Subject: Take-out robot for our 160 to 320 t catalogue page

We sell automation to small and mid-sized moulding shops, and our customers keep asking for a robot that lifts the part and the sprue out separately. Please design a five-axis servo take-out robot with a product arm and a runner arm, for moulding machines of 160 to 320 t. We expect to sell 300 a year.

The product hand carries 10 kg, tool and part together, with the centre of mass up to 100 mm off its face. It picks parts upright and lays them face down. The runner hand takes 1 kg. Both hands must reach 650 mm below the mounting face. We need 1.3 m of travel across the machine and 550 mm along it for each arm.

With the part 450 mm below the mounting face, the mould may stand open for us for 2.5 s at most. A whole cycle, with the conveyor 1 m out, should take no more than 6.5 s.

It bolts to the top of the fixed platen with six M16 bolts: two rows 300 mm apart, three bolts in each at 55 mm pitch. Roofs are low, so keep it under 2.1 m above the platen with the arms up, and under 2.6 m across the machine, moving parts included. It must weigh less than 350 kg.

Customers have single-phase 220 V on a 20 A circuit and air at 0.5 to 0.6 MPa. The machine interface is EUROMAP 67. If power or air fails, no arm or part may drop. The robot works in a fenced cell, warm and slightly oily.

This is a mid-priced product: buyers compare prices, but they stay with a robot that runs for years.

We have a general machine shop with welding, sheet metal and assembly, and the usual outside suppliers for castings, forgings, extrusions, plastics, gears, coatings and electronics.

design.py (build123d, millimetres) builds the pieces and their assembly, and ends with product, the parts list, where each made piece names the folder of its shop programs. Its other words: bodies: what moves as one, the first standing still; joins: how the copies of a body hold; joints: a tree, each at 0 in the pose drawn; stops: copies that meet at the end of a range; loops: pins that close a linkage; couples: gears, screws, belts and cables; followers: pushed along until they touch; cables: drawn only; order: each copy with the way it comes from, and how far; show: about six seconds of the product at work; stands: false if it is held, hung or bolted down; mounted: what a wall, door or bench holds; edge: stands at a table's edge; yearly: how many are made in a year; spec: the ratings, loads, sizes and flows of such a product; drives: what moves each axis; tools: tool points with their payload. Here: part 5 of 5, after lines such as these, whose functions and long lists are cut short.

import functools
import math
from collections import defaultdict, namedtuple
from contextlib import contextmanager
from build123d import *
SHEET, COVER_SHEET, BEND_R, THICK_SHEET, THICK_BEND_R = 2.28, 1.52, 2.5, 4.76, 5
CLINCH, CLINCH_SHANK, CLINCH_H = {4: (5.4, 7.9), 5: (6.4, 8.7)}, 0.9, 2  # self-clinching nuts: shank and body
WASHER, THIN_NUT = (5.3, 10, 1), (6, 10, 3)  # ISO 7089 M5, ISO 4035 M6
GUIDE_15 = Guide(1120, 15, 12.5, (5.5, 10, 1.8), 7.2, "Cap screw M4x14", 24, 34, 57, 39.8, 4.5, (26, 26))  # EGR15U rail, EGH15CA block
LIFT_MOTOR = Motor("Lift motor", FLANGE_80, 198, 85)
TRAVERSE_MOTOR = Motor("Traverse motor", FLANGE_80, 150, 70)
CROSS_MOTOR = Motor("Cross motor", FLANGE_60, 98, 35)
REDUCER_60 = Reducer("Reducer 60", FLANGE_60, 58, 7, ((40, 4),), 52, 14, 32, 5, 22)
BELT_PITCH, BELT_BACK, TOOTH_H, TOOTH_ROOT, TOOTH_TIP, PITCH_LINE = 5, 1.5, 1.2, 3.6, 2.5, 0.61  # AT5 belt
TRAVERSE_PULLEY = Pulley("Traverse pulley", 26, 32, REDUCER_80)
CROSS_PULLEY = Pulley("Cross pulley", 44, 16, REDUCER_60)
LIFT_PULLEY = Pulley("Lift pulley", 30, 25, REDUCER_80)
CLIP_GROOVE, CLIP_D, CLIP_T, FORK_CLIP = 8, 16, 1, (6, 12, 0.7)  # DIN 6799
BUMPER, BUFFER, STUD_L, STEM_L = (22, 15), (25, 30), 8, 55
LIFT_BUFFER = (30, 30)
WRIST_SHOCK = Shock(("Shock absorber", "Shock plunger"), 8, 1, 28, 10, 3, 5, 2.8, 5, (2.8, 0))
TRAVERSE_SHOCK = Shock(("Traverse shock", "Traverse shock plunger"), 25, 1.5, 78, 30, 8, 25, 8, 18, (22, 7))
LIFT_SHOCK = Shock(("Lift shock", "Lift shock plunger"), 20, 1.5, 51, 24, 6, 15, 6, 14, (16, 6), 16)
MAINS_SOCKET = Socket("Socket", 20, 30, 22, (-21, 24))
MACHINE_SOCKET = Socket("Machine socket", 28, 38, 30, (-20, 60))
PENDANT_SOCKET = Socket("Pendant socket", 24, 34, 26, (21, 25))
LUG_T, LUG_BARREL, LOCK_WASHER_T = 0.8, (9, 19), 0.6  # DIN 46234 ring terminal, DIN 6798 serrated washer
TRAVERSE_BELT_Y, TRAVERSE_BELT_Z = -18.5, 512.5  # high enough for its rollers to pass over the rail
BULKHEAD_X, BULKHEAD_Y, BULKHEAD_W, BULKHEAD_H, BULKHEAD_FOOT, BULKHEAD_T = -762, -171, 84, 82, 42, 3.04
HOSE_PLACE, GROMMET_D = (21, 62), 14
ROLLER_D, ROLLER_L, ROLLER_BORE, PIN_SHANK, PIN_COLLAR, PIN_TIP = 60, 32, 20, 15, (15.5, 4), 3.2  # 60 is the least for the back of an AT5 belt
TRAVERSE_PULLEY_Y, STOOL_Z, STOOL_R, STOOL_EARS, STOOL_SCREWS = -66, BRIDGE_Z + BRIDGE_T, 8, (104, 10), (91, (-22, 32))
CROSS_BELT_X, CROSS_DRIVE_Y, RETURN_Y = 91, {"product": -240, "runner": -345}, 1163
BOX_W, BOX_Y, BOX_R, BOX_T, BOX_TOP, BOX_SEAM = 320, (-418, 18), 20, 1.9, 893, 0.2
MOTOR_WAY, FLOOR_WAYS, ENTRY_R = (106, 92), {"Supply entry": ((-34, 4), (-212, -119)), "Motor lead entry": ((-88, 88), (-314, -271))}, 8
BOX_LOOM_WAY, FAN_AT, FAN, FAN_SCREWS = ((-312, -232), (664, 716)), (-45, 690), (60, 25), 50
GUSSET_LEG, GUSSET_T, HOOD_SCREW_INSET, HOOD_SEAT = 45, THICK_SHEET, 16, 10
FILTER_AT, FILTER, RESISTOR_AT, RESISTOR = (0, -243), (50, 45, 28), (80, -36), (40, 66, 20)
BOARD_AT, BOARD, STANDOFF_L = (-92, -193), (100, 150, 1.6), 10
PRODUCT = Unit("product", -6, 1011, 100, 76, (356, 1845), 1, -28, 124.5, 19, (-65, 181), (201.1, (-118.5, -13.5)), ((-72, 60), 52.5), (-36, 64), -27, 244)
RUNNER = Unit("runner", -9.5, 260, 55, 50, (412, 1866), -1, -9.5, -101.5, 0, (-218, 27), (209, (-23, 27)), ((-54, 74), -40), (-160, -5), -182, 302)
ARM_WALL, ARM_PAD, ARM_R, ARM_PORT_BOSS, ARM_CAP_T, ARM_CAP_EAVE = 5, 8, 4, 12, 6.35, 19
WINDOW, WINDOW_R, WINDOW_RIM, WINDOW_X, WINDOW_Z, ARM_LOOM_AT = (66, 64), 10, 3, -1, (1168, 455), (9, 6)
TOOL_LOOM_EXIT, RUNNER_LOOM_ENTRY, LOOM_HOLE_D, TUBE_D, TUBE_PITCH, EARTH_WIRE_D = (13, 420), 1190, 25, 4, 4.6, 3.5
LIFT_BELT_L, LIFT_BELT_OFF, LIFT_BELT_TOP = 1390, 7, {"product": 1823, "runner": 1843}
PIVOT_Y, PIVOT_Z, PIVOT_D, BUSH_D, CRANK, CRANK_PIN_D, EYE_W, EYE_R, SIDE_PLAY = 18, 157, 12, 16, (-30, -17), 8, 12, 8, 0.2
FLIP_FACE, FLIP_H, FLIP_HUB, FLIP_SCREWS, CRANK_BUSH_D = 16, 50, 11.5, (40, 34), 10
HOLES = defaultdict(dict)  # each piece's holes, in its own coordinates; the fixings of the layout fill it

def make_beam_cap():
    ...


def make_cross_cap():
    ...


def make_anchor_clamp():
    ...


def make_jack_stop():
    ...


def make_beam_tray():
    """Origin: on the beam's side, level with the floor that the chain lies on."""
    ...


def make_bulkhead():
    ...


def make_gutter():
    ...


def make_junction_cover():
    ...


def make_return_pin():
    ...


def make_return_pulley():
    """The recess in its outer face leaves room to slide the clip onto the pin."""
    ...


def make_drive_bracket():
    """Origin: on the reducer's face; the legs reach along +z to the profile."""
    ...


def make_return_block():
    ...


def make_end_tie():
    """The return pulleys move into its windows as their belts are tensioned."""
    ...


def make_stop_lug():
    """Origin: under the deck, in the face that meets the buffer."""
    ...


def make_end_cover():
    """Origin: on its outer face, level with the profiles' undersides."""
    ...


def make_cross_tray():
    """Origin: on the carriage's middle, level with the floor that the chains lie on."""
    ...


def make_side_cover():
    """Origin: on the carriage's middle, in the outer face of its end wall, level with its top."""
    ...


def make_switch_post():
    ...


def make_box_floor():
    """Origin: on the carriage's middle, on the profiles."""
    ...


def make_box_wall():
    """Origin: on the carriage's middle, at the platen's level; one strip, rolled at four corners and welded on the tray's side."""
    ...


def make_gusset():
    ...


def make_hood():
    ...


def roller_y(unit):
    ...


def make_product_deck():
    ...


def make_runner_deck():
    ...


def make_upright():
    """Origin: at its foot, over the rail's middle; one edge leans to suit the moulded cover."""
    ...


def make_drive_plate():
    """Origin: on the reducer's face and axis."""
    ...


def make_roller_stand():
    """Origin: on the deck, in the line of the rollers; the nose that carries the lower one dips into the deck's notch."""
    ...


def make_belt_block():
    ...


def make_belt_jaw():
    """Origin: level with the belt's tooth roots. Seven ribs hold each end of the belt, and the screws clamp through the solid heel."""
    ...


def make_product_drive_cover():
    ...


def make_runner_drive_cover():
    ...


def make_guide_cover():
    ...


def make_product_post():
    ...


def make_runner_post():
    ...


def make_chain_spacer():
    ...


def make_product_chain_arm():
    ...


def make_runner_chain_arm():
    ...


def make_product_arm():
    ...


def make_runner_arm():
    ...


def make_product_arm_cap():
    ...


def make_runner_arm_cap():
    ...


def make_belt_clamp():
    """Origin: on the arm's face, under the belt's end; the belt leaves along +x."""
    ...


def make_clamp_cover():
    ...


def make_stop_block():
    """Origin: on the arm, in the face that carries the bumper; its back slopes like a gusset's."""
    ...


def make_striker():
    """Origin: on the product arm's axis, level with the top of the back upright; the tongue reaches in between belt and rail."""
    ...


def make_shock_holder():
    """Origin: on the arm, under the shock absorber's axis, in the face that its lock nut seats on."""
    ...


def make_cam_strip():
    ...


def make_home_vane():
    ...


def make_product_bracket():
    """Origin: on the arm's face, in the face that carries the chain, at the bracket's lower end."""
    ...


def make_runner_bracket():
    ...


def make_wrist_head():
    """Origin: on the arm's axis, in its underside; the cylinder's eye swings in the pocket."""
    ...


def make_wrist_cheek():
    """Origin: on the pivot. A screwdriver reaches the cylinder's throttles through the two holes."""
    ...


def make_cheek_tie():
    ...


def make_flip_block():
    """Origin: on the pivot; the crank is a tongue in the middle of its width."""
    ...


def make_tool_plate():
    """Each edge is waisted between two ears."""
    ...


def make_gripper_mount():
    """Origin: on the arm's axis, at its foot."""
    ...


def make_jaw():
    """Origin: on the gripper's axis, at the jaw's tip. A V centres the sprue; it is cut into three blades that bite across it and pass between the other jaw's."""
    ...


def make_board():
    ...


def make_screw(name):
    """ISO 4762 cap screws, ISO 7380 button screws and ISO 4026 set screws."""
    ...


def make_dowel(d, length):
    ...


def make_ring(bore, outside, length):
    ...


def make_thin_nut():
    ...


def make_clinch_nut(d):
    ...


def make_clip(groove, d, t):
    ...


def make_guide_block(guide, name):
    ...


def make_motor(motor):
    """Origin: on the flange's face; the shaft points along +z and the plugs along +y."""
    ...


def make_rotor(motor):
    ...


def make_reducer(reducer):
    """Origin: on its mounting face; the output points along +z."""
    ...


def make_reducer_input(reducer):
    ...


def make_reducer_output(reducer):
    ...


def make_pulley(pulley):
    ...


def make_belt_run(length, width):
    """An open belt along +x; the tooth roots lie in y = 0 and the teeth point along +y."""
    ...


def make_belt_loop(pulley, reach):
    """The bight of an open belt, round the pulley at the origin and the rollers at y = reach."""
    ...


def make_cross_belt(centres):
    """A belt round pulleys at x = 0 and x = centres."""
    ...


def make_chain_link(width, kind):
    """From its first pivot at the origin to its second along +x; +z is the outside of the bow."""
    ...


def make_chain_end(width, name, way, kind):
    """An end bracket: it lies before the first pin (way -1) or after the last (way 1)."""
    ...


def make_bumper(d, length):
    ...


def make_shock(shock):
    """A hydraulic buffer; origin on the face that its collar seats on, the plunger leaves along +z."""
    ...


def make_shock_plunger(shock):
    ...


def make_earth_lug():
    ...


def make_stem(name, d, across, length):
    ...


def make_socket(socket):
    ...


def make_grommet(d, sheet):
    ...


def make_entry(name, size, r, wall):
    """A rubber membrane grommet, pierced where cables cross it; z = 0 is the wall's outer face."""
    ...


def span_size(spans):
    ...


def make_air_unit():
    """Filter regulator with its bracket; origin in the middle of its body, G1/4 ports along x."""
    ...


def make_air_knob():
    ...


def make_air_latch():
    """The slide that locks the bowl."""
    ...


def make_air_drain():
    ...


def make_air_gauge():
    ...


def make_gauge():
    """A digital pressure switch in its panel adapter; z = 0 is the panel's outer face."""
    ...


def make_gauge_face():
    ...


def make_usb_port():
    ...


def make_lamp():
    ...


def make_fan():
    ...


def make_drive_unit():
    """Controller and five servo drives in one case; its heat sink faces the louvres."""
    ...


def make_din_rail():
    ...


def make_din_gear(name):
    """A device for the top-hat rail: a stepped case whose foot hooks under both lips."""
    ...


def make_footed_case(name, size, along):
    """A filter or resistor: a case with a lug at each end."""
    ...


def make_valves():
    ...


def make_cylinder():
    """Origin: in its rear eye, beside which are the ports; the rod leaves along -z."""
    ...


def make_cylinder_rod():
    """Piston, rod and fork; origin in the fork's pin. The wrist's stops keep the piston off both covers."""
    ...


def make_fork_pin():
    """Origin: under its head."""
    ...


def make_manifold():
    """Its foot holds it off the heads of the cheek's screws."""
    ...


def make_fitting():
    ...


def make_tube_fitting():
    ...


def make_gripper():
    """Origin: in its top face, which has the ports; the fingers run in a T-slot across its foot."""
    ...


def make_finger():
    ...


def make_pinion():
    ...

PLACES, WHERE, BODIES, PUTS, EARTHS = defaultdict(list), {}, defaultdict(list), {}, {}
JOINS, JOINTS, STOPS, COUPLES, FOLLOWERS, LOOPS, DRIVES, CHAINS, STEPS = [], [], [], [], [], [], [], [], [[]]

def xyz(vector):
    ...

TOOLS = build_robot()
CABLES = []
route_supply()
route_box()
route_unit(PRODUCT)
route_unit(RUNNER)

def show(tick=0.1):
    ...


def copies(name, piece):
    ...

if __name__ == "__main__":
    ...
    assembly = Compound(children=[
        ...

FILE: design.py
        *copies("Traverse belt loop", make_belt_loop(TRAVERSE_PULLEY, TRAVERSE_BELT_Y - BELT_BACK - ROLLER_D / 2 - TRAVERSE_PULLEY_Y)),  # Traverse belt loop
        *copies("Anchor clamp", make_anchor_clamp()),  # Anchor clamp
        *copies("Jack stop", make_jack_stop()),  # Jack stop
        *copies("Washer M5", make_ring(*WASHER)),  # Washer M5
        *copies("Thin nut M6", make_thin_nut()),  # Thin nut M6
        *copies("Beam cap", make_beam_cap()),  # Beam cap
        *copies("Beam tray", make_beam_tray()),  # Beam tray
        *copies("Gutter", make_gutter()),  # Gutter
        *copies("Air unit", make_air_unit()),  # Air unit
        *copies("Air knob", make_air_knob()),  # Air knob
        *copies("Air drain", make_air_drain()),  # Air drain
        *copies("Air gauge", make_air_gauge()),  # Air gauge
        *copies("Air latch", make_air_latch()),  # Air latch
        *copies("Bulkhead", make_bulkhead()),  # Bulkhead
        *copies("Clinch nut M4", make_clinch_nut(4)),  # Clinch nut M4
        *copies("Lock washer", make_ring(5.3, 10, LOCK_WASHER_T)),  # Lock washer
        *copies("Earth lug", make_earth_lug()),  # Earth lug
        *copies("Clinch nut M5", make_clinch_nut(5)),  # Clinch nut M5
        *copies("Socket", make_socket(MAINS_SOCKET)),  # Socket
        *copies("Machine socket", make_socket(MACHINE_SOCKET)),  # Machine socket
        *copies("Pendant socket", make_socket(PENDANT_SOCKET)),  # Pendant socket
        *copies("Hose grommet", make_grommet(GROMMET_D, BULKHEAD_T)),  # Hose grommet
        *copies("Chain 88 foot", make_chain_end(88, "Chain 88 foot", -1, "inner")),  # Chain 88 foot
        *copies("Chain 88 outer link", make_chain_link(88, "outer")),  # Chain 88 outer link
        *copies("Chain 88 inner link", make_chain_link(88, "inner")),  # Chain 88 inner link
        *copies("Chain 88 head", make_chain_end(88, "Chain 88 head", 1, "outer")),  # Chain 88 head
        *copies("Junction cover", make_junction_cover()),  # Junction cover
        *copies("Drive bracket", make_drive_bracket()),  # Drive bracket
        *copies("Reducer 60", make_reducer(REDUCER_60)),  # Reducer 60
        *copies("Reducer 60 output", make_reducer_output(REDUCER_60)),  # Reducer 60 output
        *copies("Reducer 60 input", make_reducer_input(REDUCER_60)),  # Reducer 60 input
        *copies("Cross pulley", make_pulley(CROSS_PULLEY)),  # Cross pulley
        *copies("Cross motor", make_motor(CROSS_MOTOR)),  # Cross motor
        *copies("Cross motor rotor", make_rotor(CROSS_MOTOR)),  # Cross motor rotor
        *copies("Runner deck", make_runner_deck()),  # Runner deck
        *copies("Block 15", make_guide_block(GUIDE_15, "Block 15")),  # Block 15
        *copies("Stop lug", make_stop_lug()),  # Stop lug
        *copies("Upright", make_upright()),  # Upright
        *copies("Dowel 6x16", make_dowel(6, 16)),  # Dowel 6x16
        *copies("Roller stand", make_roller_stand()),  # Roller stand
        *copies("Drive plate", make_drive_plate()),  # Drive plate
        *copies("Lift pulley", make_pulley(LIFT_PULLEY)),  # Lift pulley
        *copies("Lift motor", make_motor(LIFT_MOTOR)),  # Lift motor
        *copies("Lift motor rotor", make_rotor(LIFT_MOTOR)),  # Lift motor rotor
        *copies("Runner arm", make_runner_arm()),  # Runner arm
        *copies("Home vane", make_home_vane()),  # Home vane
        *copies("Runner arm cap", make_runner_arm_cap()),  # Runner arm cap
        *copies("Stop block", make_stop_block()),  # Stop block
        *copies("Belt clamp", make_belt_clamp()),  # Belt clamp
        *copies("Lift belt", make_belt_run(LIFT_BELT_L, LIFT_PULLEY.belt)),  # Lift belt
        *copies("Runner belt loop", make_belt_loop(LIFT_PULLEY, abs(RUNNER.drive_y - roller_y(RUNNER)))),  # Runner belt loop
        *copies("Clamp cover", make_clamp_cover()),  # Clamp cover
        *copies("Gripper mount", make_gripper_mount()),  # Gripper mount
        *copies("Gripper", make_gripper()),  # Gripper
        *copies("Finger", make_finger()),  # Finger
        *copies("Pinion", make_pinion()),  # Pinion
        *copies("Gripper fitting", make_tube_fitting()),  # Gripper fitting
        *copies("Jaw", make_jaw()),  # Jaw
        *copies("Arm grommet", make_grommet(LOOM_HOLE_D, ARM_WALL)),  # Arm grommet
        *copies("Runner post", make_runner_post()),  # Runner post
        *copies("Chain 38 foot", make_chain_end(38, "Chain 38 foot", -1, "inner")),  # Chain 38 foot
        *copies("Chain 38 outer link", make_chain_link(38, "outer")),  # Chain 38 outer link
        *copies("Chain 38 inner link", make_chain_link(38, "inner")),  # Chain 38 inner link
        *copies("Runner bracket", make_runner_bracket()),  # Runner bracket
        *copies("Chain 38 head", make_chain_end(38, "Chain 38 head", 1, "inner")),  # Chain 38 head
        *copies("Runner chain arm", make_runner_chain_arm()),  # Runner chain arm
        *copies("Chain 52 head", make_chain_end(52, "Chain 52 head", 1, "inner")),  # Chain 52 head
        *copies("Chain 52 outer link", make_chain_link(52, "outer")),  # Chain 52 outer link
        *copies("Product deck", make_product_deck()),  # Product deck
        *copies("Product arm", make_product_arm()),  # Product arm
        *copies("Cam strip", make_cam_strip()),  # Cam strip
        *copies("Product arm cap", make_product_arm_cap()),  # Product arm cap
        *copies("Striker", make_striker()),  # Striker
        *copies("Lift buffer", make_bumper(*LIFT_BUFFER)),  # Lift buffer
        *copies("Shock holder", make_shock_holder()),  # Shock holder
        *copies("Lift shock", make_shock(LIFT_SHOCK)),  # Lift shock
        *copies("Lift shock plunger", make_shock_plunger(LIFT_SHOCK)),  # Lift shock plunger
        *copies("Product belt loop", make_belt_loop(LIFT_PULLEY, abs(PRODUCT.drive_y - roller_y(PRODUCT)))),  # Product belt loop
        *copies("Switch post", make_switch_post()),  # Switch post
        *copies("Upper window plug", make_entry("Upper window plug", WINDOW, WINDOW_R, ARM_WALL)),  # Upper window plug
        *copies("Lower window plug", make_entry("Lower window plug", WINDOW, WINDOW_R, ARM_WALL)),  # Lower window plug
        *copies("Bumper stem", make_stem("Bumper stem", 6, 13, STEM_L)),  # Bumper stem
        *copies("Wrist head", make_wrist_head()),  # Wrist head
        *copies("Cylinder", make_cylinder()),  # Cylinder
        *copies("Cylinder rod", make_cylinder_rod()),  # Cylinder rod
        *copies("Cylinder fitting", make_tube_fitting()),  # Cylinder fitting
        *copies("Dowel 12x60", make_dowel(PIVOT_D, 60)),  # Dowel 12x60
        *copies("Flip block", make_flip_block()),  # Flip block
        *copies("Crank bush", make_ring(CRANK_PIN_D + 0.04, CRANK_BUSH_D, EYE_W)),  # Crank bush
        *copies("Fork pin", make_fork_pin()),  # Fork pin
        *copies("Fork clip", make_clip(*FORK_CLIP)),  # Fork clip
        *copies("Cheek tie", make_cheek_tie()),  # Cheek tie
        *copies("Dowel 8x24", make_dowel(8, 24)),  # Dowel 8x24
        *copies("Wrist cheek", make_wrist_cheek()),  # Wrist cheek
        *copies("Bush", make_ring(PIVOT_D + 0.04, BUSH_D, 12)),  # Bush
        *copies("Dowel 12x90", make_dowel(PIVOT_D, 90)),  # Dowel 12x90
        *copies("Tool plate", make_tool_plate()),  # Tool plate
        *copies("Shock absorber", make_shock(WRIST_SHOCK)),  # Shock absorber
        *copies("Shock plunger", make_shock_plunger(WRIST_SHOCK)),  # Shock plunger
        *copies("Manifold", make_manifold()),  # Manifold
        *copies("Fitting", make_fitting()),  # Fitting
        *copies("Inlet fitting", make_tube_fitting()),  # Inlet fitting
        *copies("Product post", make_product_post()),  # Product post
        *copies("Chain spacer", make_chain_spacer()),  # Chain spacer
        *copies("Chain 68 foot", make_chain_end(68, "Chain 68 foot", -1, "inner")),  # Chain 68 foot
        *copies("Chain 68 outer link", make_chain_link(68, "outer")),  # Chain 68 outer link
        *copies("Chain 68 inner link", make_chain_link(68, "inner")),  # Chain 68 inner link
        *copies("Product bracket", make_product_bracket()),  # Product bracket
        *copies("Chain 68 head", make_chain_end(68, "Chain 68 head", 1, "inner")),  # Chain 68 head
        *copies("Product chain arm", make_product_chain_arm()),  # Product chain arm
        *copies("End tie", make_end_tie()),  # End tie
        *copies("Return block", make_return_block()),  # Return block
        *copies("Return pin", make_return_pin()),  # Return pin
        *copies("Return pulley", make_return_pulley()),  # Return pulley
        *copies("Runner cross belt", make_cross_belt(RETURN_Y - CROSS_DRIVE_Y["runner"])),  # Runner cross belt
        *copies("Belt block", make_belt_block()),  # Belt block
        *copies("Belt jaw", make_belt_jaw()),  # Belt jaw
        *copies("Product cross belt", make_cross_belt(RETURN_Y - CROSS_DRIVE_Y["product"])),  # Product cross belt
        *copies("Cross cap", make_cross_cap()),  # Cross cap
        *copies("End cover", make_end_cover()),  # End cover
        *copies("Cross tray", make_cross_tray()),  # Cross tray
        *copies("Chain 52 foot", make_chain_end(52, "Chain 52 foot", -1, "inner")),  # Chain 52 foot

        *copies("Chain 52 inner link", make_chain_link(52, "inner")),  # Chain 52 inner link
        *copies("Side cover", make_side_cover()),  # Side cover
        *copies("Guide cover", make_guide_cover()),  # Guide cover
        *copies("Runner drive cover", make_runner_drive_cover()),  # Runner drive cover
        *copies("Product drive cover", make_product_drive_cover()),  # Product drive cover
        *copies("Box floor", make_box_floor()),  # Box floor
        *copies("Standoff", make_ring(3, 4.2, STANDOFF_L)),  # Standoff
        *copies("Traverse motor", make_motor(TRAVERSE_MOTOR)),  # Traverse motor
        *copies("Traverse motor rotor", make_rotor(TRAVERSE_MOTOR)),  # Traverse motor rotor
        *copies("Drive unit", make_drive_unit()),  # Drive unit
        *copies("IO board", make_board()),  # IO board
        *copies("DIN rail", make_din_rail()),  # DIN rail
        *copies("Breaker", make_din_gear("Breaker")),  # Breaker
        *copies("Contactor", make_din_gear("Contactor")),  # Contactor
        *copies("Safety relay", make_din_gear("Safety relay")),  # Safety relay
        *copies("Power supply", make_din_gear("Power supply")),  # Power supply
        *copies("Mains filter", make_footed_case("Mains filter", FILTER, "x")),  # Mains filter
        *copies("Braking resistor", make_footed_case("Braking resistor", RESISTOR, "y")),  # Braking resistor
        *copies("Valves", make_valves()),  # Valves
        *copies("Supply entry", make_entry("Supply entry", span_size(FLOOR_WAYS["Supply entry"]), ENTRY_R, SHEET)),  # Supply entry
        *copies("Motor lead entry", make_entry("Motor lead entry", span_size(FLOOR_WAYS["Motor lead entry"]), ENTRY_R, SHEET)),  # Motor lead entry
        *copies("Box wall", make_box_wall()),  # Box wall
        *copies("Gusset", make_gusset()),  # Gusset
        *copies("Fan", make_fan()),  # Fan
        *copies("Loom entry", make_entry("Loom entry", span_size(BOX_LOOM_WAY), ENTRY_R, BOX_T)),  # Loom entry
        *copies("Pressure switch", make_gauge()),  # Pressure switch
        *copies("Pressure switch face", make_gauge_face()),  # Pressure switch face
        *copies("USB port", make_usb_port()),  # USB port
        *copies("Port grommet", make_grommet(GROMMET_D, BOX_T)),  # Port grommet
        *copies("Lamp", make_lamp()),  # Lamp
        *copies("Lamp nut", make_ring(22, 29, 8)),  # Lamp nut
        *copies("Hood spacer", make_stem("Hood spacer", 4, 7, HOOD_SEAT)),  # Hood spacer
        *copies("Hood", make_hood()),  # Hood
        *copies("Button screw M3x6", make_screw("Button screw M3x6")),  # Button screw M3x6
        *copies("Button screw M4x6", make_screw("Button screw M4x6")),  # Button screw M4x6
        *copies("Button screw M4x8", make_screw("Button screw M4x8")),  # Button screw M4x8
        *copies("Button screw M4x10", make_screw("Button screw M4x10")),  # Button screw M4x10
        *copies("Button screw M4x25", make_screw("Button screw M4x25")),  # Button screw M4x25
        *copies("Button screw M5x6", make_screw("Button screw M5x6")),  # Button screw M5x6
        *copies("Button screw M5x8", make_screw("Button screw M5x8")),  # Button screw M5x8
        *copies("Button screw M5x10", make_screw("Button screw M5x10")),  # Button screw M5x10
        *copies("Button screw M5x12", make_screw("Button screw M5x12")),  # Button screw M5x12
        *copies("Button screw M5x16", make_screw("Button screw M5x16")),  # Button screw M5x16
        *copies("Button screw M6x20", make_screw("Button screw M6x20")),  # Button screw M6x20
        *copies("Button screw M6x25", make_screw("Button screw M6x25")),  # Button screw M6x25
        *copies("Cap screw M3x20", make_screw("Cap screw M3x20")),  # Cap screw M3x20
        *copies("Cap screw M4x12", make_screw("Cap screw M4x12")),  # Cap screw M4x12
        *copies("Cap screw M4x14", make_screw("Cap screw M4x14")),  # Cap screw M4x14
        *copies("Cap screw M4x16", make_screw("Cap screw M4x16")),  # Cap screw M4x16
        *copies("Cap screw M4x20", make_screw("Cap screw M4x20")),  # Cap screw M4x20
        *copies("Cap screw M4x30", make_screw("Cap screw M4x30")),  # Cap screw M4x30
        *copies("Cap screw M5x12", make_screw("Cap screw M5x12")),  # Cap screw M5x12
        *copies("Cap screw M5x16", make_screw("Cap screw M5x16")),  # Cap screw M5x16
        *copies("Cap screw M5x20", make_screw("Cap screw M5x20")),  # Cap screw M5x20
        *copies("Cap screw M5x25", make_screw("Cap screw M5x25")),  # Cap screw M5x25
        *copies("Cap screw M5x35", make_screw("Cap screw M5x35")),  # Cap screw M5x35
        *copies("Cap screw M5x50", make_screw("Cap screw M5x50")),  # Cap screw M5x50
        *copies("Cap screw M6x20", make_screw("Cap screw M6x20")),  # Cap screw M6x20
        *copies("Cap screw M6x25", make_screw("Cap screw M6x25")),  # Cap screw M6x25
        *copies("Cap screw M6x30", make_screw("Cap screw M6x30")),  # Cap screw M6x30
        *copies("Cap screw M6x35", make_screw("Cap screw M6x35")),  # Cap screw M6x35
        *copies("Cap screw M6x40", make_screw("Cap screw M6x40")),  # Cap screw M6x40
        *copies("Cap screw M6x45", make_screw("Cap screw M6x45")),  # Cap screw M6x45
        *copies("Cap screw M8x25", make_screw("Cap screw M8x25")),  # Cap screw M8x25
        *copies("Cap screw M8x35", make_screw("Cap screw M8x35")),  # Cap screw M8x35
        *copies("Cap screw M8x40", make_screw("Cap screw M8x40")),  # Cap screw M8x40
        *copies("Cap screw M8x60", make_screw("Cap screw M8x60")),  # Cap screw M8x60
        *copies("Set screw M4x5", make_screw("Set screw M4x5")),  # Set screw M4x5
        *copies("Set screw M5x8", make_screw("Set screw M5x8")),  # Set screw M5x8
        *copies("Set screw M6x16", make_screw("Set screw M6x16")),  # Set screw M6x16
        *copies("Set screw M6x20", make_screw("Set screw M6x20")),  # Set screw M6x20
        *copies("Set screw M6x45", make_screw("Set screw M6x45")),  # Set screw M6x45
    ])


# ================================================================ Parts list
WHITE, NAVY, BRIGHT, DARK, SHELL = "#f5f3f3 paint", "#1c2444 paint", "anodised aluminium", "black anodised aluminium", "#f7f5f5 plastic"
MADE = {
    ("mild steel S235", WHITE): ["Foot", "Pedestal side", "Pedestal web", "Pedestal rib", "Top plate", "Beam", "Sole pad", "Rail pad", "Zone strip"],
    ("steel DC01", WHITE): ["Beam tray", "Bulkhead", "Gutter", "End cover", "Cross tray", "Side cover", "Box wall", "Gusset", "Product drive cover",
                            "Runner drive cover", "Product bracket", "Runner bracket"],
    ("steel DC01", NAVY): ["Product post", "Runner post", "Product chain arm", "Runner chain arm"],
    ("steel DC01", "zinc steel"): ["Box floor"],  # plated, not painted: the mains gear is earthed through it
    ("mild steel S235", "zinc steel"): ["Flag", "Clamp cover", "Jaw"],
    ("steel C45", "blackened steel"): ["Roller pin", "Return pin"],
    ("aluminium 6061-T6", BRIGHT): ["Belt anchor", "Anchor clamp", "Jack stop", "Saddle", "Stool", "Roller", "Return pulley", "Drive bracket", "Return block", "End tie",
                                    "Switch post", "Upright", "Roller stand", "Belt block", "Belt jaw", "Belt clamp", "Stop block", "Wrist head", "Wrist cheek",
                                    "Flip block", "Gripper mount", "Runner arm cap", "Striker", "Roller bridge", "Stop post", "Stop lug", "Cheek tie", "Shock holder"],
    ("aluminium 6061-T6", DARK): ["Product deck", "Runner deck", "Drive plate", "Chain spacer", "Tool plate", "Product arm cap"],
    ("aluminium 6063-T6", BRIGHT): ["Left profile", "Right profile", "Cam strip", "Home vane"],
    ("aluminium 6063-T6", WHITE): ["Product arm", "Runner arm"],
    ("ABS", SHELL): ["Beam cap", "Cross cap", "Junction cover", "Guide cover", "Hood"],
    ("FR4", "green plastic"): ["IO board"],
}
MOTOR_BLACK, CHAIN_GREY = "#1b1b1c paint", "#2f3033 plastic"
BOUGHT = {  # what is ordered: its pieces, each with material, finish and grams
    "profile rail HGR20, 1940 long": {"Traverse rail": ("steel", "#6b6252 paint", 4310)},
    "ball guide block HGH20CA": {"Traverse block": ("steel", "steel", 300)},
    "profile rail EGR15U, 1120 long": {"Rail 15": ("steel", "#6b6252 paint", 1400)},
    "profile rail EGR15U, 1170 long": {"Cross rail": ("steel", "#6b6252 paint", 1460)},
    "ball guide block EGH15CA": {"Block 15": ("steel", "#3a3a3a paint", 150)},
    "AC servo motor 750 W 220 V 2.39 N m, absolute encoder": {"Traverse motor": ("aluminium", MOTOR_BLACK, 2200), "Traverse motor rotor": ("steel", "steel", 600)},
    "AC servo motor 750 W 220 V 2.39 N m, absolute encoder, 24 V brake 3.8 N m": {"Lift motor": ("aluminium", MOTOR_BLACK, 3000), "Lift motor rotor": ("steel", "steel", 600)},
    "AC servo motor 400 W 220 V 1.27 N m, absolute encoder": {"Cross motor": ("aluminium", MOTOR_BLACK, 950), "Cross motor rotor": ("steel", "steel", 330)},
    "planetary reducer 5:1, size 80": {"Reducer 80": ("aluminium", "aluminium", 1500), "Reducer 80 output": ("steel", "steel", 240), "Reducer 80 input": ("steel", "steel", 130)},
    "planetary reducer 7:1, size 60": {"Reducer 60": ("aluminium", "aluminium", 800), "Reducer 60 output": ("steel", "steel", 45), "Reducer 60 input": ("steel", "steel", 150)},
    "timing pulley AT5, 26 teeth, for 32 wide": {"Traverse pulley": ("aluminium", "aluminium", 90)},
    "timing pulley AT5, 44 teeth, for 16 wide": {"Cross pulley": ("aluminium", "aluminium", 200)},
    "timing pulley AT5, 30 teeth, for 25 wide": {"Lift pulley": ("aluminium", "aluminium", 110)},
    "toothed belt 32 AT5, open, steel cords": {"Traverse belt": ("TPU", "#f1ecdc plastic", 220), "Traverse belt loop": ("TPU", "#f1ecdc plastic", 10)},
    "toothed belt 25 AT5, open, steel cords": {name: ("TPU", "#f1ecdc plastic", grams) for name, grams in (("Lift belt", 115), ("Product belt loop", 14), ("Runner belt loop", 13))},
    "toothed belt 16 AT5, open, steel cords, 3025 long": {"Product cross belt": ("TPU", "#f1ecdc plastic", 150)},
    "toothed belt 16 AT5, open, steel cords, 3235 long": {"Runner cross belt": ("TPU", "#f1ecdc plastic", 160)},
    **{f"cable chain 38 x {width}, pitch 40": {f"Chain {width} {part}": ("PA6-GF30", CHAIN_GREY, None) for part in ("outer link", "inner link", "foot", "head")}
       for width in (38, 52, 68, 88)},
    "inductive proximity switch 18 x 18, 5 mm on all metals, 24 V NPN": {"Proximity switch": ("ABS", "#c9b52a plastic", 20)},
    "polyurethane bumper 22 x 15, M6 stud": {"Bumper": ("TPU", "#a8702a plastic", 9)},
    "polyurethane buffer 25 x 30, M6 stud, 32 J at half its length": {"Buffer": ("TPU", "black plastic", 20)},
    "polyurethane buffer 30 x 30, M6 stud, 46 J at half its length": {"Lift buffer": ("TPU", "#a8702a plastic", 29)},
    "hydraulic shock absorber M20 x 1.5, 15 stroke, 59 J, spring return": {"Lift shock": ("steel", "blackened steel", 135), "Lift shock plunger": ("steel", "chrome", 24)},
    "hydraulic shock absorber M8 x 1, 5 stroke, 3 J, spring return": {"Shock absorber": ("steel", "blackened steel", 10), "Shock plunger": ("steel", "chrome", 1.3)},
    "hydraulic shock absorber M25 x 1.5, 25 stroke, 136 J, spring return": {"Traverse shock": ("steel", "blackened steel", 270), "Traverse shock plunger": ("steel", "chrome", 44)},
    "spacer sleeve 12.2 x 15 x 20": {"Sleeve 20": ("steel", "zinc steel", 9)},
    "spacer sleeve 12.2 x 15 x 5": {"Sleeve 5": ("steel", "zinc steel", 2.3)},
    "ring terminal DIN 46234 M5, 2.5 mm2, for the earth wire": {"Earth lug": ("copper", "zinc steel", 2)},
    "serrated lock washer DIN 6798 A5.3": {"Lock washer": ("spring steel", "zinc steel", 0.3)},
    "hexagon spacer M6 x 55, male and female": {"Bumper stem": ("steel", "zinc steel", 55)},
    "hexagon spacer M4 x 10, male and female": {"Hood spacer": ("steel", "zinc steel", 3)},
    "sintered bronze bush 12 x 16 x 12": {"Bush": ("sintered bronze", "bronze", 8)},
    "sintered bronze bush 8 x 10 x 12": {"Crank bush": ("sintered bronze", "bronze", 2)},
    "clevis pin 8 x 24 with head and clip groove, hardened": {"Fork pin": ("steel", "blackened steel", 12)},
    "compact air cylinder 50 x 50 with rear eye, rod fork, rear push-in ports, exhaust throttles and two reed switches": {
        "Cylinder": ("aluminium", "#8a8a86 paint", 680), "Cylinder rod": ("steel", "chrome", 330), "Cylinder fitting": ("acetal (POM)", "#15323a plastic", 1)},
    "parallel gripper cylinder, rack and pinion, 25 bore, 16 stroke, with reed switch": {"Gripper": ("aluminium", "#8a8a86 paint", 560), "Finger": ("steel", "steel", 35),
                                                                                "Pinion": ("steel", "steel", 4), "Gripper fitting": ("acetal (POM)", "#15323a plastic", 1)},
    "push-in air manifold, five passages, each with an inlet of 4 mm and two outlets of 6 mm": {
        "Manifold": ("aluminium", "#8a8a86 paint", 270), "Fitting": ("acetal (POM)", "#15323a plastic", 3), "Inlet fitting": ("acetal (POM)", "#15323a plastic", 1)},
    "air filter regulator G1/4 with gauge and bracket": {"Air unit": ("aluminium", "#b9b6b0 paint", 480), "Air knob": ("acetal (POM)", "black plastic", 30),
                                                         "Air drain": ("acetal (POM)", "black plastic", 6), "Air gauge": ("PC", "#e0702c plastic", 8),
                                                         "Air latch": ("acetal (POM)", "black plastic", 2)},
    "valve manifold 24 V with inlet check valve: two closed-centre valves, three 5/2 valves and two vacuum ejectors": {"Valves": ("aluminium", "#9aa0a6 paint", 1100)},
    "digital pressure switch 30 x 30, 24 V, with panel adapter": {"Pressure switch": ("ABS", "#d8d8d8 plastic", 45), "Pressure switch face": ("PC", "black plastic", 2)},
    "pilot lamp with buzzer, 22 mm, 24 V 0.5 W": {"Lamp": ("PC", "#f08a14 plastic", 20), "Lamp nut": ("PA6", "black plastic", 3)},
    "USB panel socket, snap-in": {"USB port": ("PA6", "black plastic", 5)},
    "flange inlet 20 mm, keyed, three pins, 250 V 25 A": {"Socket": ("zinc", "zinc steel", 35)},
    "flange socket 28 mm, keyed, 35 poles, 5 A": {"Machine socket": ("zinc", "zinc steel", 65)},
    "flange socket 24 mm, keyed, 19 poles, 5 A": {"Pendant socket": ("zinc", "zinc steel", 48)},
    "rubber grommet 14 x 8 for 3 sheet": {"Hose grommet": ("rubber EPDM", "black rubber", 1)},
    "rubber grommet 14 x 8 for 1.9 sheet": {"Port grommet": ("rubber EPDM", "black rubber", 1)},
    "rubber grommet 25 x 19 for 5 wall": {"Arm grommet": ("rubber EPDM", "black rubber", 2)},
    "membrane grommet 38 x 93, pierced": {"Supply entry": ("rubber EPDM", "black rubber", 12)},
    "membrane grommet 176 x 43, pierced": {"Motor lead entry": ("rubber EPDM", "black rubber", 24)},
    "membrane grommet 80 x 52, pierced": {"Loom entry": ("rubber EPDM", "black rubber", 13)},
    "membrane grommet 66 x 64, pierced": {"Upper window plug": ("rubber EPDM", "#38383a plastic", 14)},
    "membrane grommet 66 x 64": {"Lower window plug": ("rubber EPDM", "#38383a plastic", 15)},
    "five-axis drive and control unit, 220 V 3.1 kVA, with fans and two-channel safe torque off": {"Drive unit": ("aluminium", "#4a4d52 paint", 6500)},
    "top-hat rail EN 60715 35 x 7.5, 150 long": {"DIN rail": ("steel", "zinc steel", 50)},
    "circuit breaker, two poles, C20, 230 V": {"Breaker": ("PA6", "#e4e4e0 plastic", 220)},
    "contactor 25 A with mirror contact, 24 V coil with varistor": {"Contactor": ("PA6", "#55585c plastic", 370)},
    "safety relay 24 V, two channels, monitored reset, two instant contacts and two delayed by 0.3 s": {"Safety relay": ("PA6", "#e0c020 plastic", 190)},
    "power supply 230 V to 24 V, 120 W": {"Power supply": ("aluminium", "aluminium", 520)},
    "mains filter 250 V 20 A": {"Mains filter": ("steel", "zinc steel", 190)},
    "braking resistor 50 ohm 80 W, aluminium housed": {"Braking resistor": ("aluminium", "aluminium", 140)},
    "fan 60 x 25, 24 V 2 W": {"Fan": ("PBT-GF30", "black plastic", 55)},
}
STANDARD = {**{f"Dowel {size}": f"ISO2338 {size}" for size in ("6x16", "8x16", "8x24", "12x60", "12x90")}, **{f"Clinch nut M{d}": f"CLINCH M{d}" for d in CLINCH},
            "Washer M5": "ISO7089 M5", "Thin nut M6": "ISO4035 M6",
            "E-clip": "DIN6799 8", "Fork clip": "DIN6799 6", "Standoff": "STANDOFF M3x10", "Bearing outer ring": "BEARING 6901", "Bearing inner ring": "BEARING 6901"}
SCREW_STANDARDS = {"Cap": "ISO4762", "Button": "ISO7380", "Set": "ISO4026"}
STUD = {"male": True, "d": 6, "pitch": 1, "from": [0, 0, 0], "to": [0, 0, -STUD_L]}
OWN_THREADS = {"Bumper": [STUD], "Buffer": [STUD], "Lift buffer": [STUD], "Bumper stem": [STUD], "Hood spacer": [{**STUD, "d": 4, "pitch": 0.7}],
               **{shock.names[0]: [{**STUD, "d": shock.d, "pitch": shock.pitch, "to": [0, 0, -shock.length]}] for shock in (WRIST_SHOCK, TRAVERSE_SHOCK, LIFT_SHOCK)},
               "Lamp": [{"male": True, "d": 22, "pitch": 1.5, "from": [0, 0, 0], "to": [0, 0, -14]}],
               "Lamp nut": [{"male": False, "d": 22, "pitch": 1.5, "from": [0, 0, 0], "to": [0, 0, 8]}]}


def threads(name):
    return OWN_THREADS.get(name, []) + [{"male": False, "d": h.d, "pitch": h.pitch, "from": list(h.at), "to": xyz(Vector(h.at) + Vector(h.way) * h.depth)}
                                        for h in HOLES[name].values() if h.kind == "tap"]


def parts_list():
    pieces = {name: {"folder": name.lower().replace(" ", "_"), "material": material, "finish": finish} for (material, finish), names in MADE.items() for name in names}
    for ordered, parts in BOUGHT.items():
        for name, (material, finish, grams) in parts.items():
            extras = {"grams": grams, "threads": threads(name)}
            pieces[name] = {"bought": ordered, "material": material, "finish": finish, **{key: value for key, value in extras.items() if value}}
    pieces.update({name: {"bought": standard} for name, standard in STANDARD.items()})
    pieces.update({name: {"bought": f"{SCREW_STANDARDS[name.split()[0]]} {name.split()[-1]}"} for name in PLACES if " screw M" in name})
    return pieces


product = {
    "name": "Five-axis servo take-out robot with two arms",
    "yearly": 300,
    "pieces": parts_list(),
    "bodies": dict(BODIES),
    "joins": JOINS,  # every screw in metal also gets medium threadlocker, which is not listed
    "joints": JOINTS,
    "stops": STOPS,
    "loops": LOOPS,
    "couples": COUPLES,
    "followers": FOLLOWERS,
    "drives": DRIVES,
    "tools": [{"on": TOOLS["product"][1], "at": xyz(TOOLS["product"][0]), "payload_kg": 10},
              {"on": TOOLS["runner"][1], "at": xyz(TOOLS["runner"][0]), "payload_kg": 1}],
    # Mains: 220 V, 14 A, from the three-pin inlet through the breaker and filter; the contactor feeds the drive unit.
    # Earth: from the inlet to the bulkhead and the beam's tray, and by a strap to the beam; from the mains lead to the box floor and on to the drive unit,
    # which bonds the box wall, the crosswise tray, the side cover and both decks. Each has a lug of its own.
    # 24 V, 5 A: from the power supply to the safety relay and the I/O board, which feeds the tool's valves, switches, lamp and fan, and by the bus lead the controller.
    # Safe 24 V, 1.2 A: through the safety relay's instant contacts to the drive unit for the brakes, and to the board for wrist, gripper and the permits to close.
    # 5 V, 0.1 A: from the board's regulator, for its shift registers, reset and watchdog.
    # Motors: each has a power lead (4 x 1 mm2, 10 A peak; the lift motors' with a pair for the 24 V brake) and an encoder lead, to its channel of the drive unit.
    # The drive unit switches both brakes and the braking resistor, and takes the pendant and the USB port.
    # Stop: the pendant's button, the machine's button and the gates lie in series in each of two channels, which the stop lead brings to the safety relay.
    # It drops the safe 24 V at once, so the brakes close and the drives ramp down; 0.3 s later it opens both channels of safe torque off and the contactor.
    # It closes again only by the pendant's reset key, through the contactor's mirror contact. Two more contacts of the pendant's button stop the machine.
    # Inputs, each to an optocoupler: seven proximity switches, four pressure switches, three reed switches, six machine signals and four read-backs.
    # Machine, to EUROMAP 67: the board gives it 24 V on ZA9 and 0 V on ZC9, and the machine switches that 24 V onto the inputs for
    # mould open, mould closed, ejector forward, ejector back, automatic and reject. Contacts give mould area free and
    # permit closing, opening, ejector forward and ejector back. The first two are force-guided relays that are read back, and whose coils have no
    # supply unless the switches show both arms up or the carriage outside. All outputs are off from power-up, and 50 ms after the controller falls silent.
    # Air: 0.6 MPa from the filter regulator to the valves; two tubes to the wrist, two to the gripper, five to the tool's manifold, one to each pressure switch.
    # Without safe 24 V the closed-centre valves lock wrist and gripper, and a check valve keeps their air if the supply fails, so nothing swings or drops.
    "cables": CABLES,
    "order": STEPS[0],
    "show": show(),
    "stands": False,
    "mounted": ["Foot-1"],
    "edge": [0, 1, 100],
    "spec": {"grams": 310000, "size": [2280, 1720, 1875], "volts": 220, "watts": 3100},
}
